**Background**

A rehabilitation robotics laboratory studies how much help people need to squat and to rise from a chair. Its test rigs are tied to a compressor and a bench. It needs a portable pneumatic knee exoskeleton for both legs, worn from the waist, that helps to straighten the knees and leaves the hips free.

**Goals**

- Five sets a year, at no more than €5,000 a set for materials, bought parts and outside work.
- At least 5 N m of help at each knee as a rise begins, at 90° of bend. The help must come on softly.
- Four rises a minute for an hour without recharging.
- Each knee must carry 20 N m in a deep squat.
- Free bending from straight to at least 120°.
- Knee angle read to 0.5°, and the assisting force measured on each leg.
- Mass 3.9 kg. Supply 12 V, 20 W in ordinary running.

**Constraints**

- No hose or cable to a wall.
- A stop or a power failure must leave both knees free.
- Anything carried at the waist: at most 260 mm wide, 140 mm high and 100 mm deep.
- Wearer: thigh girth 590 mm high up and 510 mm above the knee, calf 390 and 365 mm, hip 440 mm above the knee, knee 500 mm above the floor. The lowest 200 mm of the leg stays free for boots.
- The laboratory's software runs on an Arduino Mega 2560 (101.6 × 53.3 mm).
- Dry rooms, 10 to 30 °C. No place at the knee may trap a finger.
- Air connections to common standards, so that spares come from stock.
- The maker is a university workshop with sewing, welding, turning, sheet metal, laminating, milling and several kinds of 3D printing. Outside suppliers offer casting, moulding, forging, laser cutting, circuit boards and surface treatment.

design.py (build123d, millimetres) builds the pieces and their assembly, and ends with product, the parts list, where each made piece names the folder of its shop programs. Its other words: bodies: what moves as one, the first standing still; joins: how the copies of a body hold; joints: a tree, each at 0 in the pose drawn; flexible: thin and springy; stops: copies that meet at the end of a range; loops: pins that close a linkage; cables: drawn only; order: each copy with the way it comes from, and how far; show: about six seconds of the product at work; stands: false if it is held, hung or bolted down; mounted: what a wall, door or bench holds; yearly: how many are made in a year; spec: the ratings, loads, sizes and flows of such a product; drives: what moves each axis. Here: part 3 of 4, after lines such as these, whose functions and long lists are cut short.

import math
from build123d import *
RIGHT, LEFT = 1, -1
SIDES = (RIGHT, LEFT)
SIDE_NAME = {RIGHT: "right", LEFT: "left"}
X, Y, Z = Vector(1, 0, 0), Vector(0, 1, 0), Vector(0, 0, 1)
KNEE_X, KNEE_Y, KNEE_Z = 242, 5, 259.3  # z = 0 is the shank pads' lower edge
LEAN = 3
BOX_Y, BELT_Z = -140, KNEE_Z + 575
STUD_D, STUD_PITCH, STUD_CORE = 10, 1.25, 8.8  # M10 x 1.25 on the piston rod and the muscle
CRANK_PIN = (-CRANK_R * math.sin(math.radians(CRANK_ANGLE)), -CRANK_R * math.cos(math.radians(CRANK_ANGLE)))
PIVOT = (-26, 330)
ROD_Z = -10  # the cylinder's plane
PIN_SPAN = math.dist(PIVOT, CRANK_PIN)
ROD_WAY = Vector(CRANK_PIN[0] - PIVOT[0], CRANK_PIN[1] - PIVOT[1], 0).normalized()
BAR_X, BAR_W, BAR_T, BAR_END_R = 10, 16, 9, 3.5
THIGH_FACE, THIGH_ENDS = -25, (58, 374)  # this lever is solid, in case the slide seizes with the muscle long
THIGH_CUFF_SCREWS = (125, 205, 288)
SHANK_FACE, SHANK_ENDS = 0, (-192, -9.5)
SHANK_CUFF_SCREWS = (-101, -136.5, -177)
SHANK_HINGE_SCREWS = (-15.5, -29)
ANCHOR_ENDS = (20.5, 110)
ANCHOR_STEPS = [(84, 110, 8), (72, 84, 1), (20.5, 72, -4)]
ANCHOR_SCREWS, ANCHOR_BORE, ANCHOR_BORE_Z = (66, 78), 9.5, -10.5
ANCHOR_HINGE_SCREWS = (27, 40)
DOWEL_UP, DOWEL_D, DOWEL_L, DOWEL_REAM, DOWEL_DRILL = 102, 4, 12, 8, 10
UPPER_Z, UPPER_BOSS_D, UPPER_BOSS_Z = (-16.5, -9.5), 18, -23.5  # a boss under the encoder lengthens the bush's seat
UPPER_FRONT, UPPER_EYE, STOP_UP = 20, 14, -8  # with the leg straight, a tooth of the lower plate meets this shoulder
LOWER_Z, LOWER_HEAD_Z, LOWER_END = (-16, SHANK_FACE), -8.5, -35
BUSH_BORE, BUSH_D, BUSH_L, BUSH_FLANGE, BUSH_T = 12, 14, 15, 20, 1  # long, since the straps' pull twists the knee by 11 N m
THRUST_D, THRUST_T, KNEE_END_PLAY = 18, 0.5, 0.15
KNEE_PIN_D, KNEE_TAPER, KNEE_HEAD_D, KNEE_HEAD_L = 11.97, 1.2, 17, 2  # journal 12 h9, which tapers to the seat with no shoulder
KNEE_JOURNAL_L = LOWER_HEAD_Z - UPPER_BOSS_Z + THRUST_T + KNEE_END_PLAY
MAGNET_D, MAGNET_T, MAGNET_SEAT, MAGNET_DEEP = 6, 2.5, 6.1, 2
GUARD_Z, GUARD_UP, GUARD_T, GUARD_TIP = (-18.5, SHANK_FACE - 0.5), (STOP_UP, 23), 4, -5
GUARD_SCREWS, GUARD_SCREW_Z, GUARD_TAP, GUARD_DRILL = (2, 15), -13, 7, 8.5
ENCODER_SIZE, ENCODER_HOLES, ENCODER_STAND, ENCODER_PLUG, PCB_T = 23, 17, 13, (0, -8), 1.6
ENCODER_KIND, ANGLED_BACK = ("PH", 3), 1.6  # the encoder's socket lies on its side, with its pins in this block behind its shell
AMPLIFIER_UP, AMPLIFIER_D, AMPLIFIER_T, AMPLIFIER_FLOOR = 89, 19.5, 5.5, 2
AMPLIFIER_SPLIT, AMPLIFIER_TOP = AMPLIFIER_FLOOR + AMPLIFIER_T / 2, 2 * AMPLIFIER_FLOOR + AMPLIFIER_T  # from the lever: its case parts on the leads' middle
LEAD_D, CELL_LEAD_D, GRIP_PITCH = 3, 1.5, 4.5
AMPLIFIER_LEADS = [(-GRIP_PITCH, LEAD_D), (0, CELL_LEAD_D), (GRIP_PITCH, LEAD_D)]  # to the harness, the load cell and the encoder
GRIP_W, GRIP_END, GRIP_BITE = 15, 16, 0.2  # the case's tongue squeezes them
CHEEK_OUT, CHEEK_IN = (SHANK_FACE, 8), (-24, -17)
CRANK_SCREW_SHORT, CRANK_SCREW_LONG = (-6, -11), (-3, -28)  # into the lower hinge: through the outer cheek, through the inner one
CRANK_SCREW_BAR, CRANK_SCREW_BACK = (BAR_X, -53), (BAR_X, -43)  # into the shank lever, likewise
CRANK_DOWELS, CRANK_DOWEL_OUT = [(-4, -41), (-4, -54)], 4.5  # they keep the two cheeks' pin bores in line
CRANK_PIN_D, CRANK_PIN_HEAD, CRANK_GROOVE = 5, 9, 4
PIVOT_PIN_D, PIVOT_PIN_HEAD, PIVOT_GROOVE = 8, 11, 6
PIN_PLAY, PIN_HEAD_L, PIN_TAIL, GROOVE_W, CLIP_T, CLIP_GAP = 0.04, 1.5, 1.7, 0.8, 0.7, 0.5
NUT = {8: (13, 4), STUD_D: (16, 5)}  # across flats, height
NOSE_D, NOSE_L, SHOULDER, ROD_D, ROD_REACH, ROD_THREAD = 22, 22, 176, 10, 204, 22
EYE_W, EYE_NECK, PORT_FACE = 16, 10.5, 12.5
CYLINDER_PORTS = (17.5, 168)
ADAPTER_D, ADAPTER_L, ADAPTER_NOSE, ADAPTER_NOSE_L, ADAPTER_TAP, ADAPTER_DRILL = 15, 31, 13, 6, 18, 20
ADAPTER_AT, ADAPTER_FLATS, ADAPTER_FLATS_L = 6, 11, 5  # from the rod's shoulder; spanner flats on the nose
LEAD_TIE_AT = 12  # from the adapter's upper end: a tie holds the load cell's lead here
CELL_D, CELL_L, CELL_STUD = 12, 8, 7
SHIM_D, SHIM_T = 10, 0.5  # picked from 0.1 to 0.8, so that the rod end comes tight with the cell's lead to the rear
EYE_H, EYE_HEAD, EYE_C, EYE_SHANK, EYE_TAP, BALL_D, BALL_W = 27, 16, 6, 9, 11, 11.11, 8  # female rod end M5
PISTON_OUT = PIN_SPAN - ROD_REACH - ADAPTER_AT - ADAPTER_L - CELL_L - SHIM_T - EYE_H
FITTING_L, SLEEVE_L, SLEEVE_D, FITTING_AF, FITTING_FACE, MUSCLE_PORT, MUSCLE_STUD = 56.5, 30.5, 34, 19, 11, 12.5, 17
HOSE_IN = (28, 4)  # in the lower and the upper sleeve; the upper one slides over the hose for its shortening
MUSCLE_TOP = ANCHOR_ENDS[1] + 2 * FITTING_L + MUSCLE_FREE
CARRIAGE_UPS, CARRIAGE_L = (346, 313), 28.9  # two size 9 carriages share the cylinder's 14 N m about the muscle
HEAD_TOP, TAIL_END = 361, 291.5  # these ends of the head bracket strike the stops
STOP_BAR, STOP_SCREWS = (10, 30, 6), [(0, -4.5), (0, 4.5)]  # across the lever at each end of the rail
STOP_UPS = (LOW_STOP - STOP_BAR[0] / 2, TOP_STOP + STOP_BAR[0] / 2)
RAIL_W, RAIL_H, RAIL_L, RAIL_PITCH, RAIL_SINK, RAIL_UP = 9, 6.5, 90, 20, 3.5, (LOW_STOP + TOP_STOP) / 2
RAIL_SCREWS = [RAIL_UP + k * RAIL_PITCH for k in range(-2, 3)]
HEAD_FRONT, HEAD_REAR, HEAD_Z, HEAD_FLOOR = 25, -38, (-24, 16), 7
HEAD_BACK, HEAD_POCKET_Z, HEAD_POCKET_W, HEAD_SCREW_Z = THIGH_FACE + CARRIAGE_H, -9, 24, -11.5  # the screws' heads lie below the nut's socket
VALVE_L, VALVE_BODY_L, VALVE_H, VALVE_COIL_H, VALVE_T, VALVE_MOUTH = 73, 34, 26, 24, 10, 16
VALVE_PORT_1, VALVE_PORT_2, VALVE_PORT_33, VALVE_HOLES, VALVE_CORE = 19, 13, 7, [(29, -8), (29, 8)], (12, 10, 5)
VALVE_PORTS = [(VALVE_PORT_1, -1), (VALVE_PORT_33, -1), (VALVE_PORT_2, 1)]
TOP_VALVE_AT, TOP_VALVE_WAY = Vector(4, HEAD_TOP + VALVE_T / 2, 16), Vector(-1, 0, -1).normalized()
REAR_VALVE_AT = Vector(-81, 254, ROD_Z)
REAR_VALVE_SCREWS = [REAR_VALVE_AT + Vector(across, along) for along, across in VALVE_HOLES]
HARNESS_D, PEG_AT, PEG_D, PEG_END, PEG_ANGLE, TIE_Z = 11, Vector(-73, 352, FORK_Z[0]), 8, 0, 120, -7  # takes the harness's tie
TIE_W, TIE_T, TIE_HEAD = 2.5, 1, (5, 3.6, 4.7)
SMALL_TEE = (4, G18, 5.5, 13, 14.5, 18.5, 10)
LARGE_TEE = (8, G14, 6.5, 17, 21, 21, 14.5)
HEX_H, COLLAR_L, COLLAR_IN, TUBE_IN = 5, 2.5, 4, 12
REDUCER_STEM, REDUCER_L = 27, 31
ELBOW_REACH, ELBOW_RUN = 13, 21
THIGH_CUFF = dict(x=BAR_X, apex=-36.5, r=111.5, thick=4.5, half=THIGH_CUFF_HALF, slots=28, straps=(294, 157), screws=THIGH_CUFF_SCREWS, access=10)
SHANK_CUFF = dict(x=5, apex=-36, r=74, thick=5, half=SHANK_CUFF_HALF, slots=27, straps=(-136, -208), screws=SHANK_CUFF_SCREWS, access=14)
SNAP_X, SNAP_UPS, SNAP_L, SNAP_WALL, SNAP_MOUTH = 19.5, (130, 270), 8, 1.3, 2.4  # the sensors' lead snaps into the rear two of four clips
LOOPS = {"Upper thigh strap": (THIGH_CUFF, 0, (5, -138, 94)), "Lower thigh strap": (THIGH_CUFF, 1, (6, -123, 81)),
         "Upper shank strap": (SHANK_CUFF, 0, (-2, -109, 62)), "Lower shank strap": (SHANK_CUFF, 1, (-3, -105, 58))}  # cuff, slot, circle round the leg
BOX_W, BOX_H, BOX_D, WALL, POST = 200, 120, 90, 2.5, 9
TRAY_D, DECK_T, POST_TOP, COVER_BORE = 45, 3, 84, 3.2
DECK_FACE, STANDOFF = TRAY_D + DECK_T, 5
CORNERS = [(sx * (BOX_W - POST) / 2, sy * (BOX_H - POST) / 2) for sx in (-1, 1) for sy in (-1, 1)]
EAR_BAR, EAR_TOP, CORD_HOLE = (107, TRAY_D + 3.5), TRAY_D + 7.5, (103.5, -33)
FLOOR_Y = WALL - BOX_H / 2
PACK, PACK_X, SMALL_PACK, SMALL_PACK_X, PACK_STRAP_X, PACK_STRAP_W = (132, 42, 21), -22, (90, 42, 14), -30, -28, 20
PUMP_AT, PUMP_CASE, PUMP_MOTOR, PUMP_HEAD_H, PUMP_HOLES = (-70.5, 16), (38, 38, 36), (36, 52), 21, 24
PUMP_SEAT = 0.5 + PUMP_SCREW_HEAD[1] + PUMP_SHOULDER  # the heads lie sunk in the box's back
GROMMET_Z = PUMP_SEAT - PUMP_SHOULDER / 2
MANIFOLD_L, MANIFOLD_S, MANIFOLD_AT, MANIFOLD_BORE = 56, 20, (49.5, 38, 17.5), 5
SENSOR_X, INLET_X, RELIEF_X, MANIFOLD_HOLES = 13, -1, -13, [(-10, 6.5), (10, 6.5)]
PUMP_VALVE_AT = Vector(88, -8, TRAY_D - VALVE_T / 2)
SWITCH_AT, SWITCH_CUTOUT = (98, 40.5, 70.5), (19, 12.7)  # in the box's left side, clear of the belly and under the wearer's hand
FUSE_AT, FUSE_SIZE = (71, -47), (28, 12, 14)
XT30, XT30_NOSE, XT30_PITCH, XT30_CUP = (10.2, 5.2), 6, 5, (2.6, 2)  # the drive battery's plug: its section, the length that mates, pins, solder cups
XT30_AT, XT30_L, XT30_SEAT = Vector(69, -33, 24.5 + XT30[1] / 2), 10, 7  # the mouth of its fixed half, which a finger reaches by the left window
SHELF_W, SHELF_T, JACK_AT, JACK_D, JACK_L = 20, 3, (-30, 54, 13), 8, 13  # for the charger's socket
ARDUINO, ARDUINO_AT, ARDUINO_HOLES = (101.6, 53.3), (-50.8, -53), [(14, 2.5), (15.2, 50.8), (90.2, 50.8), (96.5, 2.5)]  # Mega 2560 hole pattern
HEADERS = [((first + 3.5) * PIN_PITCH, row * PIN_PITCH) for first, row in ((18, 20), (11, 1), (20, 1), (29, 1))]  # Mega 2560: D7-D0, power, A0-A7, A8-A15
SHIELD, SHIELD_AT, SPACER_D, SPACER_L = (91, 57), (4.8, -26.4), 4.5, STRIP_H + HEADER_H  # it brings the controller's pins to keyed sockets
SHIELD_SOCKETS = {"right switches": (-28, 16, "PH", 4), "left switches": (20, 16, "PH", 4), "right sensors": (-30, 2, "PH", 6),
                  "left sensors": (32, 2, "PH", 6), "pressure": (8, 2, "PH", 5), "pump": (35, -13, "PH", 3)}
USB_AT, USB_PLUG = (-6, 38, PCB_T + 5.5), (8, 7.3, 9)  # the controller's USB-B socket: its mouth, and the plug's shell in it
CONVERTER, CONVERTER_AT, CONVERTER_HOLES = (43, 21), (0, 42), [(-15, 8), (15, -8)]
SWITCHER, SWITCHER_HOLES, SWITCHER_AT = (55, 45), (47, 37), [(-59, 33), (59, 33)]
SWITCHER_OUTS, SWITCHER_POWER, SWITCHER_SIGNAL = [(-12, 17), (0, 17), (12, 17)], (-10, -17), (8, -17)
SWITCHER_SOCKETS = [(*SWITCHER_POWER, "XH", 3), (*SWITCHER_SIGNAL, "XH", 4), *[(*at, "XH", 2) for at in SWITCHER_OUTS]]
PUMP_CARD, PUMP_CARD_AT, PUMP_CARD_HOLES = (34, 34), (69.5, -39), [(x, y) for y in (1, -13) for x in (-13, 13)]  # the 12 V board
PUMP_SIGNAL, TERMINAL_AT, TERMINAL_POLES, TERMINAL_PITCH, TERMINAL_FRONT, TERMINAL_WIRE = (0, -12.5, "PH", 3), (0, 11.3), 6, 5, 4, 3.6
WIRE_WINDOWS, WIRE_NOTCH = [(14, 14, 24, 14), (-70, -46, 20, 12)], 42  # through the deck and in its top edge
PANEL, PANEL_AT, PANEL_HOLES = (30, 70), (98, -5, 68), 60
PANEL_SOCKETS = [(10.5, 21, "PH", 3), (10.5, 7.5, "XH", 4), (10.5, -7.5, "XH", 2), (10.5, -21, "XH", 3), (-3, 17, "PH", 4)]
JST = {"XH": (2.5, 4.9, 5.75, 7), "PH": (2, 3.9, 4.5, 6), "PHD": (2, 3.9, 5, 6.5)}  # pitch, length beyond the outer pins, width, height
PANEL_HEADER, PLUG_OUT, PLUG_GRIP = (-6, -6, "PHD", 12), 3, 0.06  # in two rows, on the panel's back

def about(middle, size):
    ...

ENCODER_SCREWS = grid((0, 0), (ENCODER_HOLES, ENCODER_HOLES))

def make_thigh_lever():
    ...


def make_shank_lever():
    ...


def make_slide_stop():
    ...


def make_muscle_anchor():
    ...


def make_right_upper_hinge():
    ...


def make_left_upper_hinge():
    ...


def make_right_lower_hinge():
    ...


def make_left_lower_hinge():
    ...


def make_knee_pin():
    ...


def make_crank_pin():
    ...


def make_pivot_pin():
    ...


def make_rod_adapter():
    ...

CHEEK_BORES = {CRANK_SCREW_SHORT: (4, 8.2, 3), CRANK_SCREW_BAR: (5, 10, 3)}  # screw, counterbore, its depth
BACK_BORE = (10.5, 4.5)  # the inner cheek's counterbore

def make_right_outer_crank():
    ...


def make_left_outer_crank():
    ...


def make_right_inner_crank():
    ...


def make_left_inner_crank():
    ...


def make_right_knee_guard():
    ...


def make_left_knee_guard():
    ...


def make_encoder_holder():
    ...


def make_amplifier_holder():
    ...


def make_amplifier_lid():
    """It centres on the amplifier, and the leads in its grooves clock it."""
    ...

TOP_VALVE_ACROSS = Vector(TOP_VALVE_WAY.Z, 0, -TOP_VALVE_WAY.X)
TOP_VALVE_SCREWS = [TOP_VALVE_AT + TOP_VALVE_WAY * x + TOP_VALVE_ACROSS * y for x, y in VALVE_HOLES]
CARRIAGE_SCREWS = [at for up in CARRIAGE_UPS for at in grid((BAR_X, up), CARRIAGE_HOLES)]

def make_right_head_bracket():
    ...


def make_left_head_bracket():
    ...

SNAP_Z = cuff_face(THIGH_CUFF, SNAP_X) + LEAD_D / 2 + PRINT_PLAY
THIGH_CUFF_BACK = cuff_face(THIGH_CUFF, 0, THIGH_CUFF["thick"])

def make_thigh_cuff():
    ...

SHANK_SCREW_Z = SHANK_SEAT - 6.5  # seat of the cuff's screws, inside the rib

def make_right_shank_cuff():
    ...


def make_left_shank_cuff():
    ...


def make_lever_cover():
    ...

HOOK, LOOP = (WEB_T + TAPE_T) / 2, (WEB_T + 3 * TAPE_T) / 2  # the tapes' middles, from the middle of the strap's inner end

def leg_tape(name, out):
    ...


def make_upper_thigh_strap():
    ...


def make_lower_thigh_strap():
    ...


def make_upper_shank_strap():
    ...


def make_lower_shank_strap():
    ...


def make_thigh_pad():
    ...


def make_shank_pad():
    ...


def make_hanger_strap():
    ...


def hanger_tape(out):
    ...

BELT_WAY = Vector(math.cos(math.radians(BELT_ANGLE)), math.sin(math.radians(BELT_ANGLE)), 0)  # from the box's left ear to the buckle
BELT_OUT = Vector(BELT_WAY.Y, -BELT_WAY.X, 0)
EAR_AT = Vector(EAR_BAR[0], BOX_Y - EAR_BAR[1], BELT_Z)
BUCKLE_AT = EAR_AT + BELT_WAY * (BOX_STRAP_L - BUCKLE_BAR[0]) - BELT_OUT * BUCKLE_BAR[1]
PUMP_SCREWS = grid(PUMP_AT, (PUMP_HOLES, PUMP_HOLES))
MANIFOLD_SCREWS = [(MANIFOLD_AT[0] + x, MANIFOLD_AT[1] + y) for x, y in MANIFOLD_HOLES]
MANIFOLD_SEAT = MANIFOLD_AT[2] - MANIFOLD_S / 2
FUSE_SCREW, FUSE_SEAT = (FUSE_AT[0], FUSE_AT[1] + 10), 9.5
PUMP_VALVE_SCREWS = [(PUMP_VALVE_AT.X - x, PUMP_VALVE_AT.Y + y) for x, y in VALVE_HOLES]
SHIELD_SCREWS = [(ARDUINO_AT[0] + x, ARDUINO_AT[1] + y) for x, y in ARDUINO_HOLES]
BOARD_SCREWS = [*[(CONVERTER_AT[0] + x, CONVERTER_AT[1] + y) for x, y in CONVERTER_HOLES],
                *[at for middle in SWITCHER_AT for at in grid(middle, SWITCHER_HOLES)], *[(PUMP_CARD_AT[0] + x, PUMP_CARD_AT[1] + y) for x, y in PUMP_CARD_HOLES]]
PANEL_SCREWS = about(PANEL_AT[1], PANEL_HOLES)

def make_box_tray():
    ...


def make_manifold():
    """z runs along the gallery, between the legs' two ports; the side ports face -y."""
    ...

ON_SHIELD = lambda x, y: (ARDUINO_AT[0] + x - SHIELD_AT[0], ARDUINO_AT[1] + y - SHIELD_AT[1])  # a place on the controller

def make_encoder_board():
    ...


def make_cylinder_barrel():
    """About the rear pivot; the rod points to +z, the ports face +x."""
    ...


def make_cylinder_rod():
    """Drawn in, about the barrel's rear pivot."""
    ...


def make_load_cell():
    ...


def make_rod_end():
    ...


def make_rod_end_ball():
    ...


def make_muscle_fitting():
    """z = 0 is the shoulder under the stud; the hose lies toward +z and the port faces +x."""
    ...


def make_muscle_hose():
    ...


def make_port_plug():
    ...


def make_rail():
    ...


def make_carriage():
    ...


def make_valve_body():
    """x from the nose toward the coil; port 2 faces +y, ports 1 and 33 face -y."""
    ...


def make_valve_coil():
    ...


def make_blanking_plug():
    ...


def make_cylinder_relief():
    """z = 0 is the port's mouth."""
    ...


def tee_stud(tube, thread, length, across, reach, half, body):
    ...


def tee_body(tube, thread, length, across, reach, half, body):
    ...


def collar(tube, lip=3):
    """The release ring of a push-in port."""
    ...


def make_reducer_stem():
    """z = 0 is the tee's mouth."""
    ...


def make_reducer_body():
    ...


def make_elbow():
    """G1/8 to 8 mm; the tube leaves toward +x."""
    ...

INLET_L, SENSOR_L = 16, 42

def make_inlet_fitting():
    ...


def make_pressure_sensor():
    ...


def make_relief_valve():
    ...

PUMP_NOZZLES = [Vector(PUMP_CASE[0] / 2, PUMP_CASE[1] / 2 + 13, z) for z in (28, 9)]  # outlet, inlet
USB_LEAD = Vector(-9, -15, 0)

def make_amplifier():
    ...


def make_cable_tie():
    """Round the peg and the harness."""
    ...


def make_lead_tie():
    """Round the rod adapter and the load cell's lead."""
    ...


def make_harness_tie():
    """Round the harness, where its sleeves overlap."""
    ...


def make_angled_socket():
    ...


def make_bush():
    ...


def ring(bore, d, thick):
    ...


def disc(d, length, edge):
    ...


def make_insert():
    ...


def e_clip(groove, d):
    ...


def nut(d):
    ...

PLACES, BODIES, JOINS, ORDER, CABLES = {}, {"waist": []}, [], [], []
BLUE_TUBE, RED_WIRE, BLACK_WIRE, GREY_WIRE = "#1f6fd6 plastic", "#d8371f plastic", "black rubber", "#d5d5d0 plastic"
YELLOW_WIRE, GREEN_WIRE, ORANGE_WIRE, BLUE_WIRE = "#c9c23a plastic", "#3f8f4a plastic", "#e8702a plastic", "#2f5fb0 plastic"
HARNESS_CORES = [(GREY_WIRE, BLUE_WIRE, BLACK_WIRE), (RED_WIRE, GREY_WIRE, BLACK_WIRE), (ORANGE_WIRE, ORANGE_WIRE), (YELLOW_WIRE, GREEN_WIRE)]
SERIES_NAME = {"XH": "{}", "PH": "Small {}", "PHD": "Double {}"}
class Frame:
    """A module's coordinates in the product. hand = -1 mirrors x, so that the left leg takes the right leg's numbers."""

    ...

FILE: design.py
def cable(d, finish, *parts):
    points, through = [p for part in parts for p in part], []
    for k, (body, at, way) in enumerate(points):
        if way is None:
            back, ahead = at - points[max(k - 1, 0)][1], points[min(k + 1, len(points) - 1)][1] - at
            way = (back * ahead.length**2 + ahead * back.length**2 if back.length and ahead.length else back + ahead).normalized()
        through.append([body, [round(v, 2) for v in at], [round(v, 3) for v in way]])
    CABLES.append({"d": d, "finish": finish, "through": through})


BOX = Frame(Plane(origin=(0, BOX_Y, BELT_Z), x_dir=X, z_dir=-Y).location)
LEGS = {side: Frame(Pos(-side * KNEE_X, KNEE_Y, KNEE_Z) * Rot(LEAN, 0, 0) * Plane(origin=(0, 0, 0), x_dir=Y * -side, z_dir=X * -side).location, side)
        for side in SIDES}
PIVOT_AT, CRANK_AT = Vector(*PIVOT, ROD_Z), Vector(*CRANK_PIN, ROD_Z)
PORT_WAY = Vector(ROD_WAY.Y, -ROD_WAY.X, 0)  # the cylinder's ports face the rear
MUSCLE_TEE_AT = Vector(BAR_X + FITTING_FACE, MUSCLE_TOP - MUSCLE_PORT, 0)
FEED_AT = MUSCLE_TEE_AT + X * LARGE_TEE[4] + Y * (LARGE_TEE[5] + COLLAR_L)
REDUCER_AT = FEED_AT - Y * 2 * (LARGE_TEE[5] + COLLAR_L)
TIE_WAY = X.rotate(Axis.Z, PEG_ANGLE)
AMPLIFIER_AT, LEAD_TIE = Vector(BAR_X, AMPLIFIER_UP, THIGH_FACE - BAR_T), PIVOT_AT + ROD_WAY * (ROD_REACH + PISTON_OUT + ADAPTER_AT + LEAD_TIE_AT)
ENCODER_BACK = UPPER_Z[0] - ENCODER_STAND - PCB_T
ENCODER_SOCKET = Vector(*ENCODER_PLUG, ENCODER_BACK - JST["PH"][2] / 2)
COILS, COIL_UP = {RIGHT: (51, -20, 12.5, 3), LEFT: (42, -19, 9, 1)}, (242, 343)  # axis, radius, turns
HARNESS_IN = {RIGHT: 20, LEFT: 0}
NAMED = {}  # the copies that joints and drives name


def links(side):
    return [f"{SIDE_NAME[side]} {link}" for link in ("thigh", "shank", "head", "barrel", "rod")]


def tee(frame, size, sizes, body, at, out, run):
    reach, half = sizes[4:6]
    seat = frame.seat(at, z=out, x=run)
    collars = [(f"{size} tee collar", body, frame.seat(at + out * reach + way * half, z=way)) for way in (run, -run)]
    names = frame.unit([(f"{size} tee stud", body, seat), (f"{size} tee", body, seat), *collars], out)
    JOINS.extend([name, names[1], "press"] for name in names[2:])  # they come clipped in
    return names


def valve(frame, body, at, along, across, out, stopper=None):
    """With its coil off a valve joins ports 2 and 1; with it on, 2 and 33. A stopper is a piece that is pushed into port 33."""
    seat = frame.seat(at, x=along, y=across)
    collars = [("Valve collar", body, frame.seat(at + along * x + across * side * (VALVE_MOUTH - COLLAR_L), z=across * side)) for x, side in VALVE_PORTS]
    name, _, *rings = frame.unit([("Valve body", body, seat), ("Valve coil", body, seat), *collars], out)
    JOINS.extend([ring, name, "press"] for ring in rings)  # they come clipped in
    if stopper:
        frame.screws(stopper, body, [at + along * VALVE_PORT_33 - across * VALVE_MOUTH], -across, 15, (name, "press"))  # gripped by the collet
    return name


def slide_stop(frame, body, up):
    face = THIGH_FACE + STOP_BAR[2]
    name = frame.fit("Slide stop", body, [frame.seat((BAR_X, up, face), y=X, z=Z)], Z)
    frame.screws("Sunk screw M3", body, [(BAR_X + across, up, face) for _, across in STOP_SCREWS], Z)
    return name

def build_leg(side):
    f, word = LEGS[side], SIDE_NAME[side]
    hand = word.title()
    thigh, shank, head, barrel, rod = links(side)
    here, on_bar = [f.seat()], lambda z: [f.seat((BAR_X, 0, z))]
    along = lambda s: PIVOT_AT + ROD_WAY * s
    shoulder = ROD_REACH + PISTON_OUT

    f.group(f"{word} cylinder")
    cylinder = f.unit([("Cylinder barrel", barrel, f.seat(PIVOT_AT, z=ROD_WAY, x=PORT_WAY)),
                       ("Cylinder rod", rod, f.seat(along(PISTON_OUT), z=ROD_WAY, x=PORT_WAY))])
    f.screws("Thin nut M10", rod, [along(shoulder + ADAPTER_AT - NUT[STUD_D][1])], ROD_WAY)
    adapter = f.screws("Rod adapter", rod, [along(shoulder + ADAPTER_AT)], ROD_WAY)
    f.screws("Load cell", rod, [along(shoulder + ADAPTER_AT + ADAPTER_L)], ROD_WAY)
    f.screws("Cell shim", rod, [along(shoulder + ADAPTER_AT + ADAPTER_L + CELL_L)], ROD_WAY)
    eye = f.seat(CRANK_AT, z=ROD_WAY, x=PORT_WAY)
    f.unit([("Rod end", rod, eye), ("Rod end ball", shank, eye)], ROD_WAY)
    for port in CYLINDER_PORTS:
        tee(f, "Small", SMALL_TEE, barrel, along(port) + PORT_WAY * PORT_FACE, PORT_WAY, ROD_WAY)

    f.group(f"{word} bracket")
    bracket = f.fit(f"{hand} head bracket", head, here)
    f.screws("Insert", head, [(at.X, HEAD_TOP, at.Z) for at in TOP_VALVE_SCREWS], Y, join=(bracket, "press"))  # inserts are melted in
    f.screws("Insert", head, [at - Z * VALVE_T / 2 for at in REAR_VALVE_SCREWS], Z, join=(bracket, "press"))
    f.fit("Carriage", head, [f.seat((BAR_X, up, THIGH_FACE)) for up in CARRIAGE_UPS], -Z)
    f.screws("Carriage screw", head, [(*at, HEAD_SCREW_Z) for at in CARRIAGE_SCREWS], Z)

    f.group(f"{word} rear valve")
    valve(f, head, REAR_VALVE_AT, Y, X, None, "Blanking plug")

    f.group(f"{word} top valve")
    valve(f, head, TOP_VALVE_AT, TOP_VALVE_WAY, TOP_VALVE_ACROSS, None, "Cylinder relief")

    f.group(f"{word} leg")
    upper = f.fit(f"{hand} upper hinge", thigh, here)
    f.screws("Knee bush", thigh, [(0, 0, UPPER_Z[1])], Z, join=(upper, "press"))
    lower = f.fit(f"{hand} lower hinge", shank, here, Z)
    f.screws("Thrust washer", thigh, [(0, 0, UPPER_BOSS_Z)], -Z)
    pin = f.fit("Knee pin", shank, [f.seat((0, 0, LOWER_HEAD_Z), z=Z)], -Z, join=(lower, "press"))
    f.screws("Knee screw", shank, [(0, 0, SHANK_FACE)], Z)
    f.screws("Encoder magnet", shank, [(0, 0, LOWER_HEAD_Z - KNEE_JOURNAL_L - KNEE_HEAD_L + MAGNET_DEEP)], -Z, join=(pin, "glue"))
    f.fit("Encoder holder", thigh, [f.seat((0, 0, UPPER_Z[0]), y=Y, z=-Z)], -Z)
    encoder = f.fit("Encoder board", thigh, [f.seat((0, 0, ENCODER_BACK))], -Z)
    seat = [f.seat(ENCODER_SOCKET, z=Y, x=-Z)]
    shell = f.fit("Angled socket", thigh, seat, -Z, join=(encoder, "solder"))
    f.screws("Encoder screw", thigh, [(*at, ENCODER_BACK) for at in ENCODER_SCREWS[:2]], -Z)
    f.screws("Encoder board screw", thigh, [(*at, ENCODER_BACK) for at in ENCODER_SCREWS[2:]], -Z)
    f.fit(jst("plug", *ENCODER_KIND), thigh, seat, Y, 15, (shell, "press"))  # its friction latch
    lever = f.fit("Shank lever", shank, on_bar(SHANK_FACE), Z)
    f.screws("Shank lever screw", shank, [(BAR_X, up, SHANK_FACE) for up in SHANK_HINGE_SCREWS], Z)
    anchor = f.fit("Muscle anchor", thigh, on_bar(0), Z)
    f.screws("Sunk screw M4", thigh, [(BAR_X, up, ANCHOR_STEPS[-1][2]) for up in ANCHOR_HINGE_SCREWS], Z)
    f.fit(f"{hand} knee guard", thigh, here, X)
    f.screws("Sunk screw M3", thigh, [(UPPER_FRONT + GUARD_T, up, GUARD_SCREW_Z) for up in GUARD_SCREWS], X)
    f.screws("Dowel", thigh, [(BAR_X, DOWEL_UP, THIGH_FACE - 5.5 + DOWEL_L)], -Z, join=(anchor, "press"))
    f.fit("Thigh lever", thigh, on_bar(THIGH_FACE), -Z)
    f.screws("Anchor screw", thigh, [(BAR_X, up, ANCHOR_BORE_Z) for up in ANCHOR_SCREWS], Z)
    case = [f.seat(AMPLIFIER_AT, y=Y, z=-Z)]
    f.fit("Amplifier holder", thigh, case, -Z)
    f.screws("Load cell amplifier", thigh, [AMPLIFIER_AT - Z * AMPLIFIER_FLOOR], -Z)
    f.fit("Amplifier lid", thigh, case, -Z)
    f.screws("Amplifier screw", thigh, [AMPLIFIER_AT - Z * AMPLIFIER_TOP], -Z)

    f.fit("Rail", thigh, [f.seat((BAR_X, RAIL_UP, THIGH_FACE))], Z)
    f.screws("Rail screw", thigh, [(BAR_X, up, THIGH_FACE + RAIL_H - RAIL_SINK) for up in RAIL_SCREWS], Z)
    low_stop = slide_stop(f, thigh, STOP_UPS[0])
    muscle = f.unit([("Muscle fitting", thigh, f.seat((BAR_X, ANCHOR_ENDS[1], 0), z=Y, x=X)),
                     ("Muscle hose", thigh, f.seat((BAR_X, ANCHOR_ENDS[1] + FITTING_L - HOSE_IN[0], 0), z=Y)),
                     ("Muscle fitting", head, f.seat((BAR_X, MUSCLE_TOP, 0), z=-Y, x=X))], Y, 290)
    JOINS.append([muscle[1], muscle[0], "crimp"])
    f.screws("Port plug", thigh, [(BAR_X + FITTING_FACE, ANCHOR_ENDS[1] + MUSCLE_PORT, 0)], X)
    feed_tee = tee(f, "Large", LARGE_TEE, head, MUSCLE_TEE_AT, X, Y)  # before the bracket, which leaves no room for its spanner
    f.step([f"@{word} bracket"], Y, 110)
    top_stop = slide_stop(f, thigh, STOP_UPS[1])
    f.fit("Thin nut M10", head, [f.seat((BAR_X, MUSCLE_TOP + HEAD_FLOOR, 0), z=Y, x=X)], Y)
    reducer = f.unit([("Reducer stem", head, f.seat(REDUCER_AT, z=-Y)), ("Reducer", head, f.seat(REDUCER_AT - Y * REDUCER_STEM, z=-Y)),
                      ("Reducer collar", head, f.seat(REDUCER_AT - Y * (REDUCER_STEM + REDUCER_L), z=-Y))], -Y, 30)
    JOINS.extend([a, b, "press"] for a, b in zip(reducer, (feed_tee[1], *reducer)))  # it comes as one, and the tee's collet grips its stem

    inner = f.fit(f"{hand} inner crank", shank, here, -Z)
    f.screws("Long crank screw", shank, [(*CRANK_SCREW_LONG, CHEEK_IN[0])], -Z)
    f.screws("Inner lever screw", shank, [(*CRANK_SCREW_BACK, CHEEK_IN[0] + BACK_BORE[1])], -Z)
    f.screws("Dowel", shank, [(*at, CHEEK_OUT[0] + CRANK_DOWEL_OUT - DOWEL_L) for at in CRANK_DOWELS], Z, join=(inner, "press"))
    f.step([f"@{word} cylinder"], path=[list(f.way(move) * move.length) for move in (-X * 26, Z * 60)])  # its rod end lies on the open inner cheek
    f.fit(f"{hand} outer crank", shank, here, Z)
    for name, body, at, faces in (("Pivot", head, PIVOT, HEAD_Z), ("Crank", shank, CRANK_PIN, (CHEEK_IN[0], CHEEK_OUT[1]))):
        pin = f.screws(f"{name} pin", body, [(*at, faces[1])], Z)
        f.fit(f"{name} clip", body, [f.seat((*at, faces[0] - CLIP_GAP - (GROOVE_W - CLIP_T) / 2), z=-Z, x=X)], -X, 20, (pin, "snap"))
    for piece, (at, (_, _, deep)) in zip(("Short crank screw", "Crank lever screw"), CHEEK_BORES.items()):
        f.screws(piece, shank, [(*at, CHEEK_OUT[1] - deep)], Z)
    f.step([f"@{word} top valve"], Y)
    f.screws("Valve screw", head, [at + Y * VALVE_T / 2 for at in TOP_VALVE_SCREWS], Y)
    f.step([f"@{word} rear valve"], Z)
    f.screws("Valve screw", head, [at + Z * VALVE_T / 2 for at in REAR_VALVE_SCREWS], Z)
    f.fit("Lead tie", rod, [f.seat(LEAD_TIE, x=PORT_WAY, y=-Z)], join=(adapter, "tie"), in_place="tied")
    f.fit("Cable tie", head, [f.seat((PEG_AT.X, PEG_AT.Y, TIE_Z), y=TIE_WAY, z=Z)], join=(bracket, "tie"), in_place="tied")

    cuffs = [f.fit("Thigh cuff", thigh, on_bar(0), -Z)]
    f.screws("Sunk screw M4", thigh, [(BAR_X, up, THIGH_CUFF_BACK) for up in THIGH_CUFF_SCREWS], -Z)
    cuffs.append(f.fit(f"{hand} shank cuff", shank, here, -Z))
    f.screws("Shank cuff screw", shank, [(BAR_X, up, SHANK_SCREW_Z) for up in SHANK_CUFF_SCREWS], -Z)
    f.fit("Lever cover", shank, on_bar(SHANK_FACE), Z, join=(lever, "glue"))
    for piece, cuff, body, shell in (("Thigh pad", THIGH_CUFF, thigh, cuffs[0]), ("Shank pad", SHANK_CUFF, shank, cuffs[1])):
        f.fit(piece, body, [f.seat((cuff["x"], 0, 0))], -Z, join=(shell, "glue"))
        for strap, (own, k, _) in LOOPS.items():
            if own is cuff:
                f.strap(strap, body, f.seat((cuff["x"], cuff["straps"][k], 0), x=X, y=Z), shell)
    hanger = f.strap("Hanger strap", thigh, f.seat((BAR_X, 0, 0), x=Z, y=Y), cuffs[0])
    JOINS.append([hanger, "Waist belt-1", "tie"])  # it is only wound round it: the belt slides through as its tails are drawn tight
    NAMED[side] = dict(cylinder=cylinder, muscle=muscle[::2], plates=[lower, upper], top_stop=[bracket, top_stop], low_stop=[bracket, low_stop], hanger=hanger)


def jst(half, series, pins):
    return SERIES_NAME[series].format(f"{half} {pins}").capitalize()


def connector(frame, board, series, pins, at, out, key, plugged=True):
    seat = [frame.seat(at, z=out, x=key)]
    shell = frame.fit(jst("socket", series, pins), "waist", seat, out, join=(board, "solder"))
    if plugged:
        frame.fit(jst("plug", series, pins), "waist", seat, out, join=(shell, "press"))  # its friction latch


def build_box():
    f, waist = BOX, "waist"
    here = [f.seat()]

    f.group("manifold")
    middle = Vector(MANIFOLD_AT)
    f.fit("Manifold", waist, [f.seat(middle, y=Y, z=X)])
    for out in (-X, X):
        f.fit("Elbow", waist, [f.seat(middle + out * MANIFOLD_L / 2, z=out, x=-Y)], out)
    for piece, along in (("Pressure sensor", SENSOR_X), ("Relief valve", RELIEF_X), ("Inlet fitting", INLET_X)):
        f.screws(piece, waist, [side_port(along)], -Y)

    for side in SIDES:
        f.group(f"{SIDE_NAME[side]} connectors")
        out = X * -side
        board = f.fit(f"{SIDE_NAME[side].title()} connector board", waist, [f.seat((-side * PANEL_AT[0], *PANEL_AT[1:]), y=Y, z=out)])
        for k, (x, y, *kind) in enumerate(PANEL_SOCKETS):
            connector(f, board, *kind, socket_at(side, x, y), out, Z, plugged=k < len(HARNESS_CORES))  # the insole socket stays empty
        connector(f, board, *PANEL_HEADER[2:], socket_at(side, *PANEL_HEADER[:2]) - out * PCB_T, -out, Z)

    face = DECK_FACE + STANDOFF
    for side, middle_of_board in zip(SIDES, SWITCHER_AT):
        f.group(f"{SIDE_NAME[side]} switches")
        board = f.fit("Switch board", waist, [f.seat((*middle_of_board, face))])
        for x, y, *kind in SWITCHER_SOCKETS:  # the right board has a channel to spare
            connector(f, board, *kind, Vector(*middle_of_board, face) + Vector(x, y, PCB_T), Z, Y, plugged=side == LEFT or (x, y) != SWITCHER_OUTS[2])

    f.group("pump switch")
    middle = Vector(*PUMP_CARD_AT, face)
    board = f.fit("Pump board", waist, [f.seat(middle)])
    f.fit("Terminal block", waist, [f.seat(middle + Vector(*TERMINAL_AT, PCB_T))], Z, join=(board, "solder"))
    connector(f, board, *PUMP_SIGNAL[2:], middle + Vector(*PUMP_SIGNAL[:2], PCB_T), Z, Y)

    f.group("shield")
    middle = Vector(*SHIELD_AT, face + PCB_T + SPACER_L)
    board = f.fit("Shield board", waist, [f.seat(middle)])
    f.fit("Pin header", waist, [f.seat(middle + ON_SHIELD(*at), x=X, z=-Z) for at in HEADERS], -Z, join=(board, "solder"))
    for x, y, *kind in SHIELD_SOCKETS.values():
        connector(f, board, *kind, middle + Vector(x, y, PCB_T), Z, Y)

    f.group("deck")
    deck = f.fit("Box deck", waist, here)
    controller = f.fit("Controller", waist, [f.seat((*ARDUINO_AT, face))], Z)
    f.fit("Step-up converter", waist, [f.seat((*CONVERTER_AT, face))], Z)
    for side in SIDES:
        f.step([f"@{SIDE_NAME[side]} switches"], Z)
    f.step(["@pump switch"], Z)
    f.screws("Board screw", waist, [(*at, face + PCB_T) for at in BOARD_SCREWS], Z)
    f.screws("Shield spacer", waist, [(*at, face + PCB_T) for at in SHIELD_SCREWS], Z)
    f.step(["@shield"], Z)
    f.screws("Shield screw", waist, [(*at, face + 2 * PCB_T + SPACER_L) for at in SHIELD_SCREWS], Z)
    f.fit("USB plug", waist, [f.seat(Vector(*ARDUINO_AT, face) + USB_AT)], path=[list(f.way(-X) * 10), list(f.way(Z) * 40)], join=(controller, "press"))
    f.fit("Main switch", waist, [f.seat(SWITCH_AT, z=X, x=Z)], X, join=(deck, "snap"))
    valve(f, waist, PUMP_VALVE_AT, -X, Y, -Z)
    f.screws("Pump valve screw", waist, [(*at, TRAY_D - VALVE_T) for at in PUMP_VALVE_SCREWS], -Z)
    for side in SIDES:
        f.step([f"@{SIDE_NAME[side]} connectors"], X * -side)
        f.screws("Board screw", waist, [(-side * (PANEL_AT[0] + PCB_T), y, PANEL_AT[2]) for y in PANEL_SCREWS], X * -side)

    f.steps = ORDER
    tray = f.fit("Box tray", waist, here)
    f.screws("Insert", waist, [*[(*at, TRAY_D) for at in CORNERS], *[(*at, MANIFOLD_SEAT) for at in MANIFOLD_SCREWS]], Z,
             join=(tray, "press"))  # melted in
    f.screws("Charge socket", waist, [JACK_AT], Y)
    f.fit("Thin nut M8", waist, [f.seat(Vector(JACK_AT) - Y * SHELF_T, z=-Y, x=Z)], -Y, 20)
    f.screws("Pump grommet", waist, [(*at, GROMMET_Z) for at in PUMP_SCREWS], Z, 20, (tray, "snap"))
    pump = f.seat((*PUMP_AT, PUMP_SEAT))
    f.unit([("Pump head", waist, pump), ("Pump motor", waist, pump)], Z)
    f.screws("Pump screw", waist, [(*at, PUMP_SEAT) for at in PUMP_SCREWS], -Z)
    f.step(["@manifold"], Z)
    f.screws("Manifold screw", waist, [(*at, MANIFOLD_SEAT + MANIFOLD_S) for at in MANIFOLD_SCREWS], Z)
    f.fit("Fuse holder", waist, [f.seat((*FUSE_AT, FUSE_SEAT))], Z)
    f.screws("Board screw", waist, [(*FUSE_SCREW, FUSE_SEAT + PCB_T)], Z)
    seat = [f.seat(XT30_AT, z=X, x=-Y)]
    shell = f.fit("Battery socket", waist, seat, Z, join=(tray, "glue"))
    f.fit("Drive battery", waist, [f.seat((PACK_X, FLOOR_Y, WALL))], Z)
    small_pack = f.fit("Logic battery", waist, [f.seat((SMALL_PACK_X, FLOOR_Y, WALL + PACK[2]))], Z)
    strap = f.strap("Pack strap", waist, f.seat((PACK_STRAP_X, 0, 0), x=Z, y=Y), tray)
    JOINS.append([strap, small_pack, "tie"])  # drawn tight round both packs
    f.fit("Battery plug", waist, seat, X, 12, (shell, "press"))  # its contacts' grip
    f.step(["@deck"], Z)
    f.fit("Box cover", waist, here, Z)
    f.screws("Cover screw", waist, [(*at, BOX_D - COVER_BORE) for at in CORNERS], Z)


def socket_at(side, x, y):
    return Vector(-side * (PANEL_AT[0] + PCB_T), PANEL_AT[1] + y, PANEL_AT[2] + x)


def side_port(along, out=0):
    return Vector(MANIFOLD_AT) + X * along - Y * (MANIFOLD_S / 2 + out)


def feed_elbow(side):
    return Vector(MANIFOLD_AT) - X * side * (MANIFOLD_L / 2 + ELBOW_REACH) - Y * ELBOW_RUN


def harness_middle(side):
    """Where the harness's two sleeves meet, from the belt's middle, and its way there."""
    return Vector(236 - HARNESS_IN[side], -122, -112), Vector(0.45, 0.6, -0.65)


def build_belt():
    buckles = []
    for side in SIDES:
        f = Frame(Location(), -side)
        f.steps = ORDER
        seat = f.seat(BUCKLE_AT, x=BELT_WAY, z=BELT_OUT)
        buckles.append(f.unit([("Buckle frame", "waist", seat), ("Buckle lever", "waist", seat)], BELT_OUT))
        strap = f.fit("Box strap", "waist", [f.seat(EAR_AT, x=BELT_WAY, y=BELT_OUT)], in_place="threaded")
        JOINS.extend([strap, bar, "tie"] for bar in ("Box deck-1", buckles[-1][0]))  # wound round both bars, and its ends stitched together
    belt = f.fit("Waist belt", "waist", [Pos(0, 0, BELT_Z)], in_place="threaded")
    JOINS.extend([belt, lever, "clamp"] for _, lever in buckles)
    for side in SIDES:
        ORDER.insert(-1, {"put": [f"@{SIDE_NAME[side]} leg"], "from": [-side, 0, 0], "travel": 200})
    for side in SIDES:
        f = Frame(Pos(0, 0, BELT_Z), -side)
        f.steps = ORDER
        at, way = harness_middle(side)
        f.fit("Harness tie", "waist", [f.seat(at, z=way, x=way.cross(Z))], in_place="tied")


# Air: pump -> pump valve -> manifold (sensor, 6 bar relief) -> 8 mm tube -> muscle's tee -> coil -> top valve -> cylinder's cap -> rear valve.
#      The store, which is the manifold and both muscles, stands on supply port 1 of the pump valve and of both top valves. Their coils shut it in.
#      Pump valve: with its coil on it vents the pump by port 33, so that the pump starts without back pressure.
#      Top valve: with its coil off it joins store and cylinder. With it on, the cylinder stands on the 8 bar relief in port 33, which is the last resort.
#      Rear valve: with its coil off it vents the cylinder by port 1; port 33 is blanked.
#      Air spring: at 7 bar, as the load cell reads it, a comparator on the shield board drops the top valve's coil until the cylinder is down to 6.5 bar.
#      So a deep squat spills into the store, and the top valve gives that air back on rising.
#      Past 105 deg the controller drops both coils, since the piston would bottom against a charged muscle.
# Stop: the main switch cuts pump and coils. All valves then stand open, and cylinders, muscles and manifold empty through both rear valves.
# Rails: 12 V from the drive battery, by its XT30 plug, the 3 A fuse and the main switch, to the pump board's terminals: pump 1.5 A at most, converter 0.8 A.
#        24 V from the step-up converter to both switch boards, 0.33 A: five valve coils of 1.25 W and two amplifiers. A coil that has pulled in is held at 70% duty.
#        5 V from the logic battery, 0.2 A, by the controller's USB socket.
# Pump board: the pump. Right switch board: the right leg's two valves. Left switch board: the left leg's two valves and the pump valve.
# Each harness takes two valve pairs, the encoder (5 V, ground, analogue in) and the load cell's amplifier (24 V, ground, analogue in).
# The pressure sensor (5 V) goes to an analogue input. Every signal reaches the controller by a keyed plug on the shield board.
# The drive battery is charged in the box, at 12.6 V, through the fuse; the logic battery's socket and button are reached through the right window.
def route_leg(side):
    f, belt = LEGS[side], Frame(Pos(0, 0, BELT_Z), -side)
    thigh, shank, head, barrel, rod = links(side)
    elbow = feed_elbow(side)
    start = {LEFT: [(elbow, -Y), (103, -22, 18)],
             RIGHT: [(elbow, -Y), ((1, -1.1, 17.5), -X - Y), ((-17, -8.6, 17.5), -X), (-71, -10, 26), (-93, -19, 28)]}[side]
    # feed tube, manifold to muscle: its arch has slack for a leg that trails with its muscle fully short
    cable(8, BLUE_TUBE, BOX.on("waist", *start), belt.on("waist", (132, -158, -47), (194, -142, -73)), f.on(head, (62, 432, 10), (FEED_AT, -Y)))

    # 4 mm polyurethane tubes, which bend to 8 mm radius: the coil up to the top valve, on to the cylinder's cap, and on to the rear valve
    mouth = REDUCER_AT - Y * (REDUCER_STEM + REDUCER_L + COLLAR_L)
    (x, z, r, turns), (low, high) = COILS[side], COIL_UP
    coil = [(x - r * math.sin(t), low + (high - low) * t / math.tau / turns, z - r * math.cos(t)) for t in [k * math.tau / 6 for k in range(6 * turns + 1)]]
    loop = {RIGHT: [(47, 213, -8), (56, 217, -24)], LEFT: [((43, 213, -12), -Z), (45, 225, -25)]}[side]
    port = TOP_VALVE_AT + TOP_VALVE_WAY * VALVE_PORT_1 - TOP_VALVE_ACROSS * VALVE_MOUTH
    cable(4, BLUE_TUBE, f.on(head, (mouth, -Y), *loop, *coil, (37, 356, -27), (24, 373, -16), (10, 369, -14), (port, TOP_VALVE_ACROSS)))
    run = PIVOT_AT + ROD_WAY * CYLINDER_PORTS[0] + PORT_WAY * (PORT_FACE + SMALL_TEE[4])
    half = ROD_WAY * (SMALL_TEE[5] + COLLAR_L)
    cable(4, BLUE_TUBE, f.on(head, (TOP_VALVE_AT + TOP_VALVE_WAY * VALVE_PORT_2 + TOP_VALVE_ACROSS * VALVE_MOUTH, TOP_VALVE_ACROSS), (-35, 365, 22),
                             (-51, 356, 4)), f.on(barrel, (run - half, ROD_WAY)))
    cable(4, BLUE_TUBE, f.on(barrel, (run + half, ROD_WAY)), f.on(head, ((-53, 279, ROD_Z), -Y), (REAR_VALVE_AT + Y * VALVE_PORT_2 + X * VALVE_MOUTH, -X)))

    # the harness in its two lengths of sleeve, its cores at the box, and its branches to the valves
    top, top_way, end = (136, -208, -13), (0.8, 0.35, -0.5), PEG_AT + TIE_WAY * (PEG_D + HARNESS_D) / 2 + Z * 6
    cable(HARNESS_D, BLACK_WIRE, belt.on("waist", (top, top_way), harness_middle(side)))
    cable(HARNESS_D, BLACK_WIRE, belt.on("waist", harness_middle(side)),
          f.on(head, {RIGHT: (56, 403, 21), LEFT: (45, 412, 30)}[side], (8, 375, 34), (-42, 358, 36), (-72, 361, 13), (end, -Z)))
    cord = (-side * CORD_HOLE[0], CORD_HOLE[1])  # it takes a pull on the harness before the cores do
    cable(2, BLACK_WIRE, BOX.on("waist", ((*cord, TRAY_D - 2), Z), ((*cord, EAR_TOP + 1), Z), (-side * 113, -27, 64)), belt.on("waist", (top, top_way)))
    for (x, y, series, pins), cores in zip(PANEL_SOCKETS, HARNESS_CORES):
        pitch, _, _, high = JST[series]
        for k, finish in enumerate(cores):
            pin = socket_at(side, x, y + side * (k - (pins - 1) / 2) * pitch)  # pin 1 is the lowest on the right panel, and the highest on the left
            cable(1.4, finish, BOX.on("waist", (pin - X * side * (high + PLUG_OUT), X * -side)), belt.on("waist", (top, top_way)))
    split = f.on(head, (end, -Z))
    for apart, top_core in ((-0.9, YELLOW_WIRE), (0.9, GREEN_WIRE)):
        cable(1.6, top_core, split, f.on(head, (-77, 363 + apart, -28), (-62, 366 + apart, -43),
                                         (TOP_VALVE_AT + TOP_VALVE_WAY * VALVE_L + Y * apart, -TOP_VALVE_WAY)))
        cable(1.6, GREY_WIRE, split, f.on(head, (-84, 357 + apart, -21), (-89 + apart, 347, -18), (-83 + apart, 336, -11),
                                          (REAR_VALVE_AT + Y * VALVE_L + X * apart, -Y)))
    # down the thigh through the cuff's clips to the amplifier, and from there to the encoder and the load cell; its case grips all three leads
    grip = lambda k, down: AMPLIFIER_AT + Vector(AMPLIFIER_LEADS[k][0], -down, -AMPLIFIER_SPLIT)
    leaves = lambda k: [(grip(k, math.sqrt((AMPLIFIER_D / 2) ** 2 - AMPLIFIER_LEADS[k][0] ** 2)), -Y), (grip(k, GRIP_END + 1), -Y)]
    clips = [((BAR_X - SNAP_X, y, SNAP_Z), -Y) for up in reversed(SNAP_UPS) for y in reversed(about(up, SNAP_L))]
    cable(LEAD_D, BLACK_WIRE, split, f.on(head, (-77, 358, -26), (-71, 344, -35)),
          f.on(thigh, (-38, 312, -32), *clips, ((-14, 74, -38.5), -Y), *[(at, Y) for at, _ in reversed(leaves(0))]))
    cable(LEAD_D, BLACK_WIRE, f.on(thigh, *leaves(2), (7, 37, -36), (ENCODER_SOCKET + Y * (JST["PH"][3] + PLUG_OUT), -Y)))
    cell = PIVOT_AT + ROD_WAY * (PIN_SPAN - EYE_H - SHIM_T - CELL_L / 2) + PORT_WAY * CELL_D / 2
    tied = [(LEAD_TIE + PORT_WAY * (ADAPTER_D + CELL_LEAD_D) / 2 + ROD_WAY * s, ROD_WAY) for s in about(0, TIE_W + 2)]
    turn = (tied[0][0] - (ROD_WAY + Z) * 4 * CELL_LEAD_D, Z)  # it comes to the tie from the side, so that it rolls as the rod draws in
    cable(CELL_LEAD_D, BLACK_WIRE, f.on(thigh, *leaves(1), ((-4, 54, -36), -X), ((-18, 54, -36), -X)),
          f.on(rod, turn, *tied, (cell + PORT_WAY * 7 - ROD_WAY * 7, ROD_WAY), (cell, -PORT_WAY)))

def route_box():
    wire = lambda d, finish, *points: cable(d, finish, BOX.on("waist", *points))
    board, (pitch, _, _, high) = DECK_FACE + STANDOFF + PCB_T, JST["XH"]
    header = lambda k, at, pin=0: ((SWITCHER_AT[k][0] + at[0] + pin * pitch, SWITCHER_AT[k][1] + at[1], board + high + PLUG_OUT), -Z)
    terminal = lambda pole: (Vector(*PUMP_CARD_AT, board) + Vector(*TERMINAL_AT, TERMINAL_WIRE) + X * ((TERMINAL_POLES + 1) / 2 - pole) * TERMINAL_PITCH, -Y)
    pad = lambda x, y: ((CONVERTER_AT[0] + x, CONVERTER_AT[1] + y, board), Z)
    valve_port = lambda x, way: PUMP_VALVE_AT - X * x + way * VALVE_MOUTH
    pack_end, fuse_z = PACK_X + PACK[0] / 2, FUSE_SEAT + FUSE_SIZE[2] / 2
    plus, minus = (XT30_AT + Vector(-XT30_L - XT30_CUP[1], y, 0) for y in about(0, XT30_PITCH))
    tags, jack = [Vector(SWITCH_AT) + (-17, 0, z) for z in (3.5, -3.5)], Vector(JACK_AT) - Y * JACK_L
    fused, motor_end = (FUSE_AT[0] + FUSE_SIZE[0] / 2, FUSE_AT[1], fuse_z), PUMP_AT[0] + PUMP_CASE[0] / 2 + PUMP_MOTOR[1] - 3
    # pump to pump valve to manifold
    wire(4, BLUE_TUBE, (Vector(*PUMP_AT, PUMP_SEAT) + PUMP_NOZZLES[0] + X * 7, X), (20, 48, 36), (60, 42, 38), (valve_port(VALVE_PORT_2, Y), -Y))
    wire(4, BLUE_TUBE, (valve_port(VALVE_PORT_1, -Y), -Y), (55, -35, 35), (41, -19, 32), (side_port(INLET_X, INLET_L), Y))
    # the battery's own leads, to its plug
    for finish, y, cup in ((RED_WIRE, -22.5, plus), (BLACK_WIRE, -19, minus)):
        wire(2.5, finish, ((pack_end, y, 9), X), ((76, y, 9), X), (cup + X * (XT30_L + XT30_NOSE + 2 * XT30_CUP[1]), -X))
    # plus by fuse and main switch to the terminal block, and the minus back: 0.75 mm2, one wire in each clamp
    wire(2.5, RED_WIRE, (plus, -X), ((FUSE_AT[0] - FUSE_SIZE[0] / 2, FUSE_AT[1], fuse_z), X))
    wire(2.5, RED_WIRE, (fused, X), (95, -33, 11), (87, -19, 7), (79, 6, 14), (72, 24, 30), (46, 46, 32), ((WIRE_NOTCH, 60, 47), Z), (47, 57, 66), (64, 47, 75),
         (tags[0], X))
    wire(2.5, RED_WIRE, (tags[1], -X), (71, 34, 67), (72, 17, 70), (81, -4, 59), terminal(1))
    wire(2.5, BLACK_WIRE, (minus, -X), (42, -22, 27.5), (32, -3, 29), (20, 9, 34), ((17, 10, 47), Z), (27, 8, 60), (62, 3, 58), (75, -11, 58), terminal(2))
    # the charger's socket, behind plug and fuse
    wire(1.6, RED_WIRE, (jack + X * 1.5, -Y), (-26, 34, 10), (-10, 30, 5), (17, 13, 5), (50, -9, 5), (80, -29, 5), (91, -42, 10), (fused, -X))
    wire(1.6, BLACK_WIRE, (jack - X * 1.5, -Y), (-28, 32, 7), (-12, 27, 4), (15, 10, 5), (37, -3, 5), (47, -18, 19), (minus, X))
    # 12 V into the converter, and 24 V out of it to each switch board: 0.34 mm2
    wire(1.6, RED_WIRE, pad(20, 8), (23, 46, 69), (34, 20, 74), (58, 3, 66), (70, -11, 59), terminal(3))
    wire(1.6, BLACK_WIRE, pad(20, -4), (23, 33, 67), (32, 16, 70), (55, 0, 64), (65, -12, 59), terminal(4))
    wire(1.6, RED_WIRE, pad(-20, 4), (-24, 50, 68), (-42, 57, 76), (-64, 44, 79), (-71, 22, 75), header(0, SWITCHER_POWER, -1))
    wire(1.6, BLACK_WIRE, pad(-20, -8), (-25, 32, 68), (-45, 25, 74), (-64, 18, 73), header(0, SWITCHER_POWER))
    wire(1.6, RED_WIRE, pad(-20, 4), (-17, 45, 71), (10, 30, 79), (40, 19, 78), header(1, SWITCHER_POWER, -1))
    wire(1.6, BLACK_WIRE, pad(-20, -8), (-14, 31, 68), (10, 23, 79), (42, 14, 79), header(1, SWITCHER_POWER))
    # pump and pump valve
    wire(1.8, RED_WIRE, ((motor_end, 10, 35), X), (4, 10, 38), ((6, 10, 47), Z), (16, 5, 58), (48, 4, 54), (60, -10, 57), terminal(5))
    wire(1.8, BLACK_WIRE, ((motor_end, 22, 35), X), (6, 18, 39), ((8, 13, 48), Z), (17, 4, 62), (46, 3, 60), (56, -10, 59), terminal(6))
    for k in (-1, 1):
        wire(1.6, GREY_WIRE, (PUMP_VALVE_AT - X * VALVE_L + Z * k, -X), (7, -2, 37 + k), (10 - k, 9, 38 + k), ((14 - k, 17, 48), Z), (27, 28 + k, 78),
             (60, 50 + k, 80), header(1, SWITCHER_OUTS[2], k / 2))
    # the controller's pressure input, 5 V supply and pump signal; for each leg its switch signals, valve lines and sensor lines
    bend = 3 * LEAD_D

    def shield(name, toward):
        """A lead's last bend, under the cover, from the side that it comes from into its plug on the shield."""
        x, y, series, _ = SHIELD_SOCKETS[name]
        at, way = Vector(SHIELD_AT[0] + x, SHIELD_AT[1] + y, board + SPACER_L + PCB_T + JST[series][3] + PLUG_OUT), Vector(toward).normalized()
        return (at + (way + Z) * bend, -way), (at, -Z)

    wire(3, BLACK_WIRE, (side_port(SENSOR_X, SENSOR_L), -Y), ((72, -23.5, 18), X), ((81.5, -13, 21), Y), (71, 7, 29), (50, 14, 32), (29, 15, 34),
         ((21, 15, 48), Z), (18, 10, 76), *shield("pressure", (1, 8)))
    wire(3, BLACK_WIRE, (Vector(*ARDUINO_AT, board - PCB_T) + USB_AT + USB_LEAD, -Y), (-67, -43, 53), (-79, -49, 43), (-86, -43, 39), (-85, -32, 33),
         ((SMALL_PACK_X - SMALL_PACK[0] / 2, -28, 30), X))
    signal = (PUMP_CARD_AT[0] + PUMP_SIGNAL[0], PUMP_CARD_AT[1] + PUMP_SIGNAL[1], board + JST["PH"][3] + PLUG_OUT)
    wire(3, GREY_WIRE, (signal, Z), *shield("pump", (5, -2)))
    for k, side in enumerate(SIDES):
        s, word = -side, SIDE_NAME[side]
        panel = (socket_at(side, *PANEL_HEADER[:2]) - X * s * (PCB_T + JST["PHD"][3] + PLUG_OUT), X * s)
        wire(3, GREY_WIRE, (header(k, SWITCHER_SIGNAL)[0], Z), (SWITCHER_AT[k][0] + SWITCHER_SIGNAL[0] - s * 4, 13, 76),
             *shield(f"{word} switches", (s * 3, 2)))
        for out in SWITCHER_OUTS[:2]:
            wire(3, RED_WIRE, (header(k, out)[0], Z), (s * 60 + out[0], 40, 79), (s * 69 + out[0] / 2.5, 8, 80), (s * 76, -8 + s * out[0] / 5, 66), panel)
        wire(3, GREY_WIRE, (panel[0], X * -s), (s * 70, -16, 68), *shield(f"{word} sensors", (s * 6, 1)))


for leg_side in SIDES:
    build_leg(leg_side)
build_box()
build_belt()
for leg_side in SIDES:
    route_leg(leg_side)
route_box()


def copies(piece, shape):
    return [at * shape for at in PLACES[piece]]


if __name__ == "__main__":
    assembly = Compound(children=[
        *copies("Box tray", make_box_tray()),  # Box tray
        *copies("Cylinder barrel", make_cylinder_barrel()),  # Cylinder barrel
        *copies("Cylinder rod", make_cylinder_rod()),  # Cylinder rod
        *copies("Thin nut M10", nut(STUD_D)),  # Thin nut M10
        *copies("Rod adapter", make_rod_adapter()),  # Rod adapter
        *copies("Load cell", make_load_cell()),  # Load cell
        *copies("Cell shim", ring(5, SHIM_D, SHIM_T)),  # Cell shim
        *copies("Rod end", make_rod_end()),  # Rod end
        *copies("Rod end ball", make_rod_end_ball()),  # Rod end ball
        *copies("Small tee stud", tee_stud(*SMALL_TEE)),  # Small tee stud
        *copies("Small tee", tee_body(*SMALL_TEE)),  # Small tee
        *copies("Small tee collar", collar(SMALL_TEE[0])),  # Small tee collar
        *copies("Right head bracket", make_right_head_bracket()),  # Right head bracket
        *copies("Insert", make_insert()),  # Insert
        *copies("Carriage", make_carriage()),  # Carriage
        *copies("Valve body", make_valve_body()),  # Valve body
        *copies("Valve coil", make_valve_coil()),  # Valve coil
        *copies("Valve collar", collar(SMALL_TEE[0], 2.2)),  # Valve collar
        *copies("Blanking plug", make_blanking_plug()),  # Blanking plug
        *copies("Cylinder relief", make_cylinder_relief()),  # Cylinder relief
        *copies("Right upper hinge", make_right_upper_hinge()),  # Right upper hinge
        *copies("Knee bush", make_bush()),  # Knee bush
        *copies("Right lower hinge", make_right_lower_hinge()),  # Right lower hinge
        *copies("Thrust washer", ring(BUSH_BORE, THRUST_D, THRUST_T)),  # Thrust washer
        *copies("Knee pin", make_knee_pin()),  # Knee pin
        *copies("Encoder magnet", disc(MAGNET_D, MAGNET_T, 0.15)),  # Encoder magnet
        *copies("Encoder holder", make_encoder_holder()),  # Encoder holder
        *copies("Encoder board", make_encoder_board()),  # Encoder board
        *copies("Angled socket", make_angled_socket()),  # Angled socket
        *copies("Shank lever", make_shank_lever()),  # Shank lever
        *copies("Muscle anchor", make_muscle_anchor()),  # Muscle anchor
        *copies("Right knee guard", make_right_knee_guard()),  # Right knee guard
        *copies("Dowel", disc(DOWEL_D, DOWEL_L, 0.4)),  # Dowel
        *copies("Thigh lever", make_thigh_lever()),  # Thigh lever
        *copies("Amplifier holder", make_amplifier_holder()),  # Amplifier holder
        *copies("Load cell amplifier", make_amplifier()),  # Load cell amplifier
        *copies("Amplifier lid", make_amplifier_lid()),  # Amplifier lid
        *copies("Rail", make_rail()),  # Rail
        *copies("Slide stop", make_slide_stop()),  # Slide stop
        *copies("Muscle fitting", make_muscle_fitting()),  # Muscle fitting
        *copies("Muscle hose", make_muscle_hose()),  # Muscle hose
        *copies("Port plug", make_port_plug()),  # Port plug
        *copies("Large tee stud", tee_stud(*LARGE_TEE)),  # Large tee stud
        *copies("Large tee", tee_body(*LARGE_TEE)),  # Large tee
        *copies("Large tee collar", collar(LARGE_TEE[0])),  # Large tee collar
        *copies("Reducer stem", make_reducer_stem()),  # Reducer stem
        *copies("Reducer", make_reducer_body()),  # Reducer
        *copies("Reducer collar", collar(SMALL_TEE[0])),  # Reducer collar
        *copies("Right inner crank", make_right_inner_crank()),  # Right inner crank
        *copies("Right outer crank", make_right_outer_crank()),  # Right outer crank
        *copies("Pivot pin", make_pivot_pin()),  # Pivot pin
        *copies("Pivot clip", e_clip(PIVOT_GROOVE, 12)),  # Pivot clip
        *copies("Crank pin", make_crank_pin()),  # Crank pin
        *copies("Crank clip", e_clip(CRANK_GROOVE, 9)),  # Crank clip
        *copies("Cable tie", make_cable_tie()),  # Cable tie
        *copies("Lead tie", make_lead_tie()),  # Lead tie
        *copies("Harness tie", make_harness_tie()),  # Harness tie
        *copies("Thigh cuff", make_thigh_cuff()),  # Thigh cuff
        *copies("Right shank cuff", make_right_shank_cuff()),  # Right shank cuff
        *copies("Lever cover", make_lever_cover()),  # Lever cover
        *copies("Thigh pad", make_thigh_pad()),  # Thigh pad
        *copies("Upper thigh strap", make_upper_thigh_strap()),  # Upper thigh strap
        *copies("Upper thigh hook tape", leg_tape("Upper thigh strap", HOOK)),  # Upper thigh hook tape
        *copies("Upper thigh loop tape", leg_tape("Upper thigh strap", LOOP)),  # Upper thigh loop tape
        *copies("Lower thigh strap", make_lower_thigh_strap()),  # Lower thigh strap
        *copies("Lower thigh hook tape", leg_tape("Lower thigh strap", HOOK)),  # Lower thigh hook tape
        *copies("Lower thigh loop tape", leg_tape("Lower thigh strap", LOOP)),  # Lower thigh loop tape
        *copies("Shank pad", make_shank_pad()),  # Shank pad
        *copies("Upper shank strap", make_upper_shank_strap()),  # Upper shank strap
        *copies("Upper shank hook tape", leg_tape("Upper shank strap", HOOK)),  # Upper shank hook tape
        *copies("Upper shank loop tape", leg_tape("Upper shank strap", LOOP)),  # Upper shank loop tape
        *copies("Lower shank strap", make_lower_shank_strap()),  # Lower shank strap
        *copies("Lower shank hook tape", leg_tape("Lower shank strap", HOOK)),  # Lower shank hook tape
        *copies("Lower shank loop tape", leg_tape("Lower shank strap", LOOP)),  # Lower shank loop tape
        *copies("Hanger strap", make_hanger_strap()),  # Hanger strap
        *copies("Hanger hook tape", hanger_tape(HOOK)),  # Hanger hook tape
        *copies("Hanger loop tape", hanger_tape(LOOP)),  # Hanger loop tape
        *copies("Left head bracket", make_left_head_bracket()),  # Left head bracket
        *copies("Left upper hinge", make_left_upper_hinge()),  # Left upper hinge
        *copies("Left lower hinge", make_left_lower_hinge()),  # Left lower hinge
        *copies("Left knee guard", make_left_knee_guard()),  # Left knee guard
        *copies("Left inner crank", make_left_inner_crank()),  # Left inner crank
        *copies("Left outer crank", make_left_outer_crank()),  # Left outer crank
        *copies("Left shank cuff", make_left_shank_cuff()),  # Left shank cuff
        *copies("Manifold", make_manifold()),  # Manifold
        *copies("Elbow", make_elbow()),  # Elbow
        *copies("Pressure sensor", make_pressure_sensor()),  # Pressure sensor
        *copies("Relief valve", make_relief_valve()),  # Relief valve
        *copies("Inlet fitting", make_inlet_fitting()),  # Inlet fitting
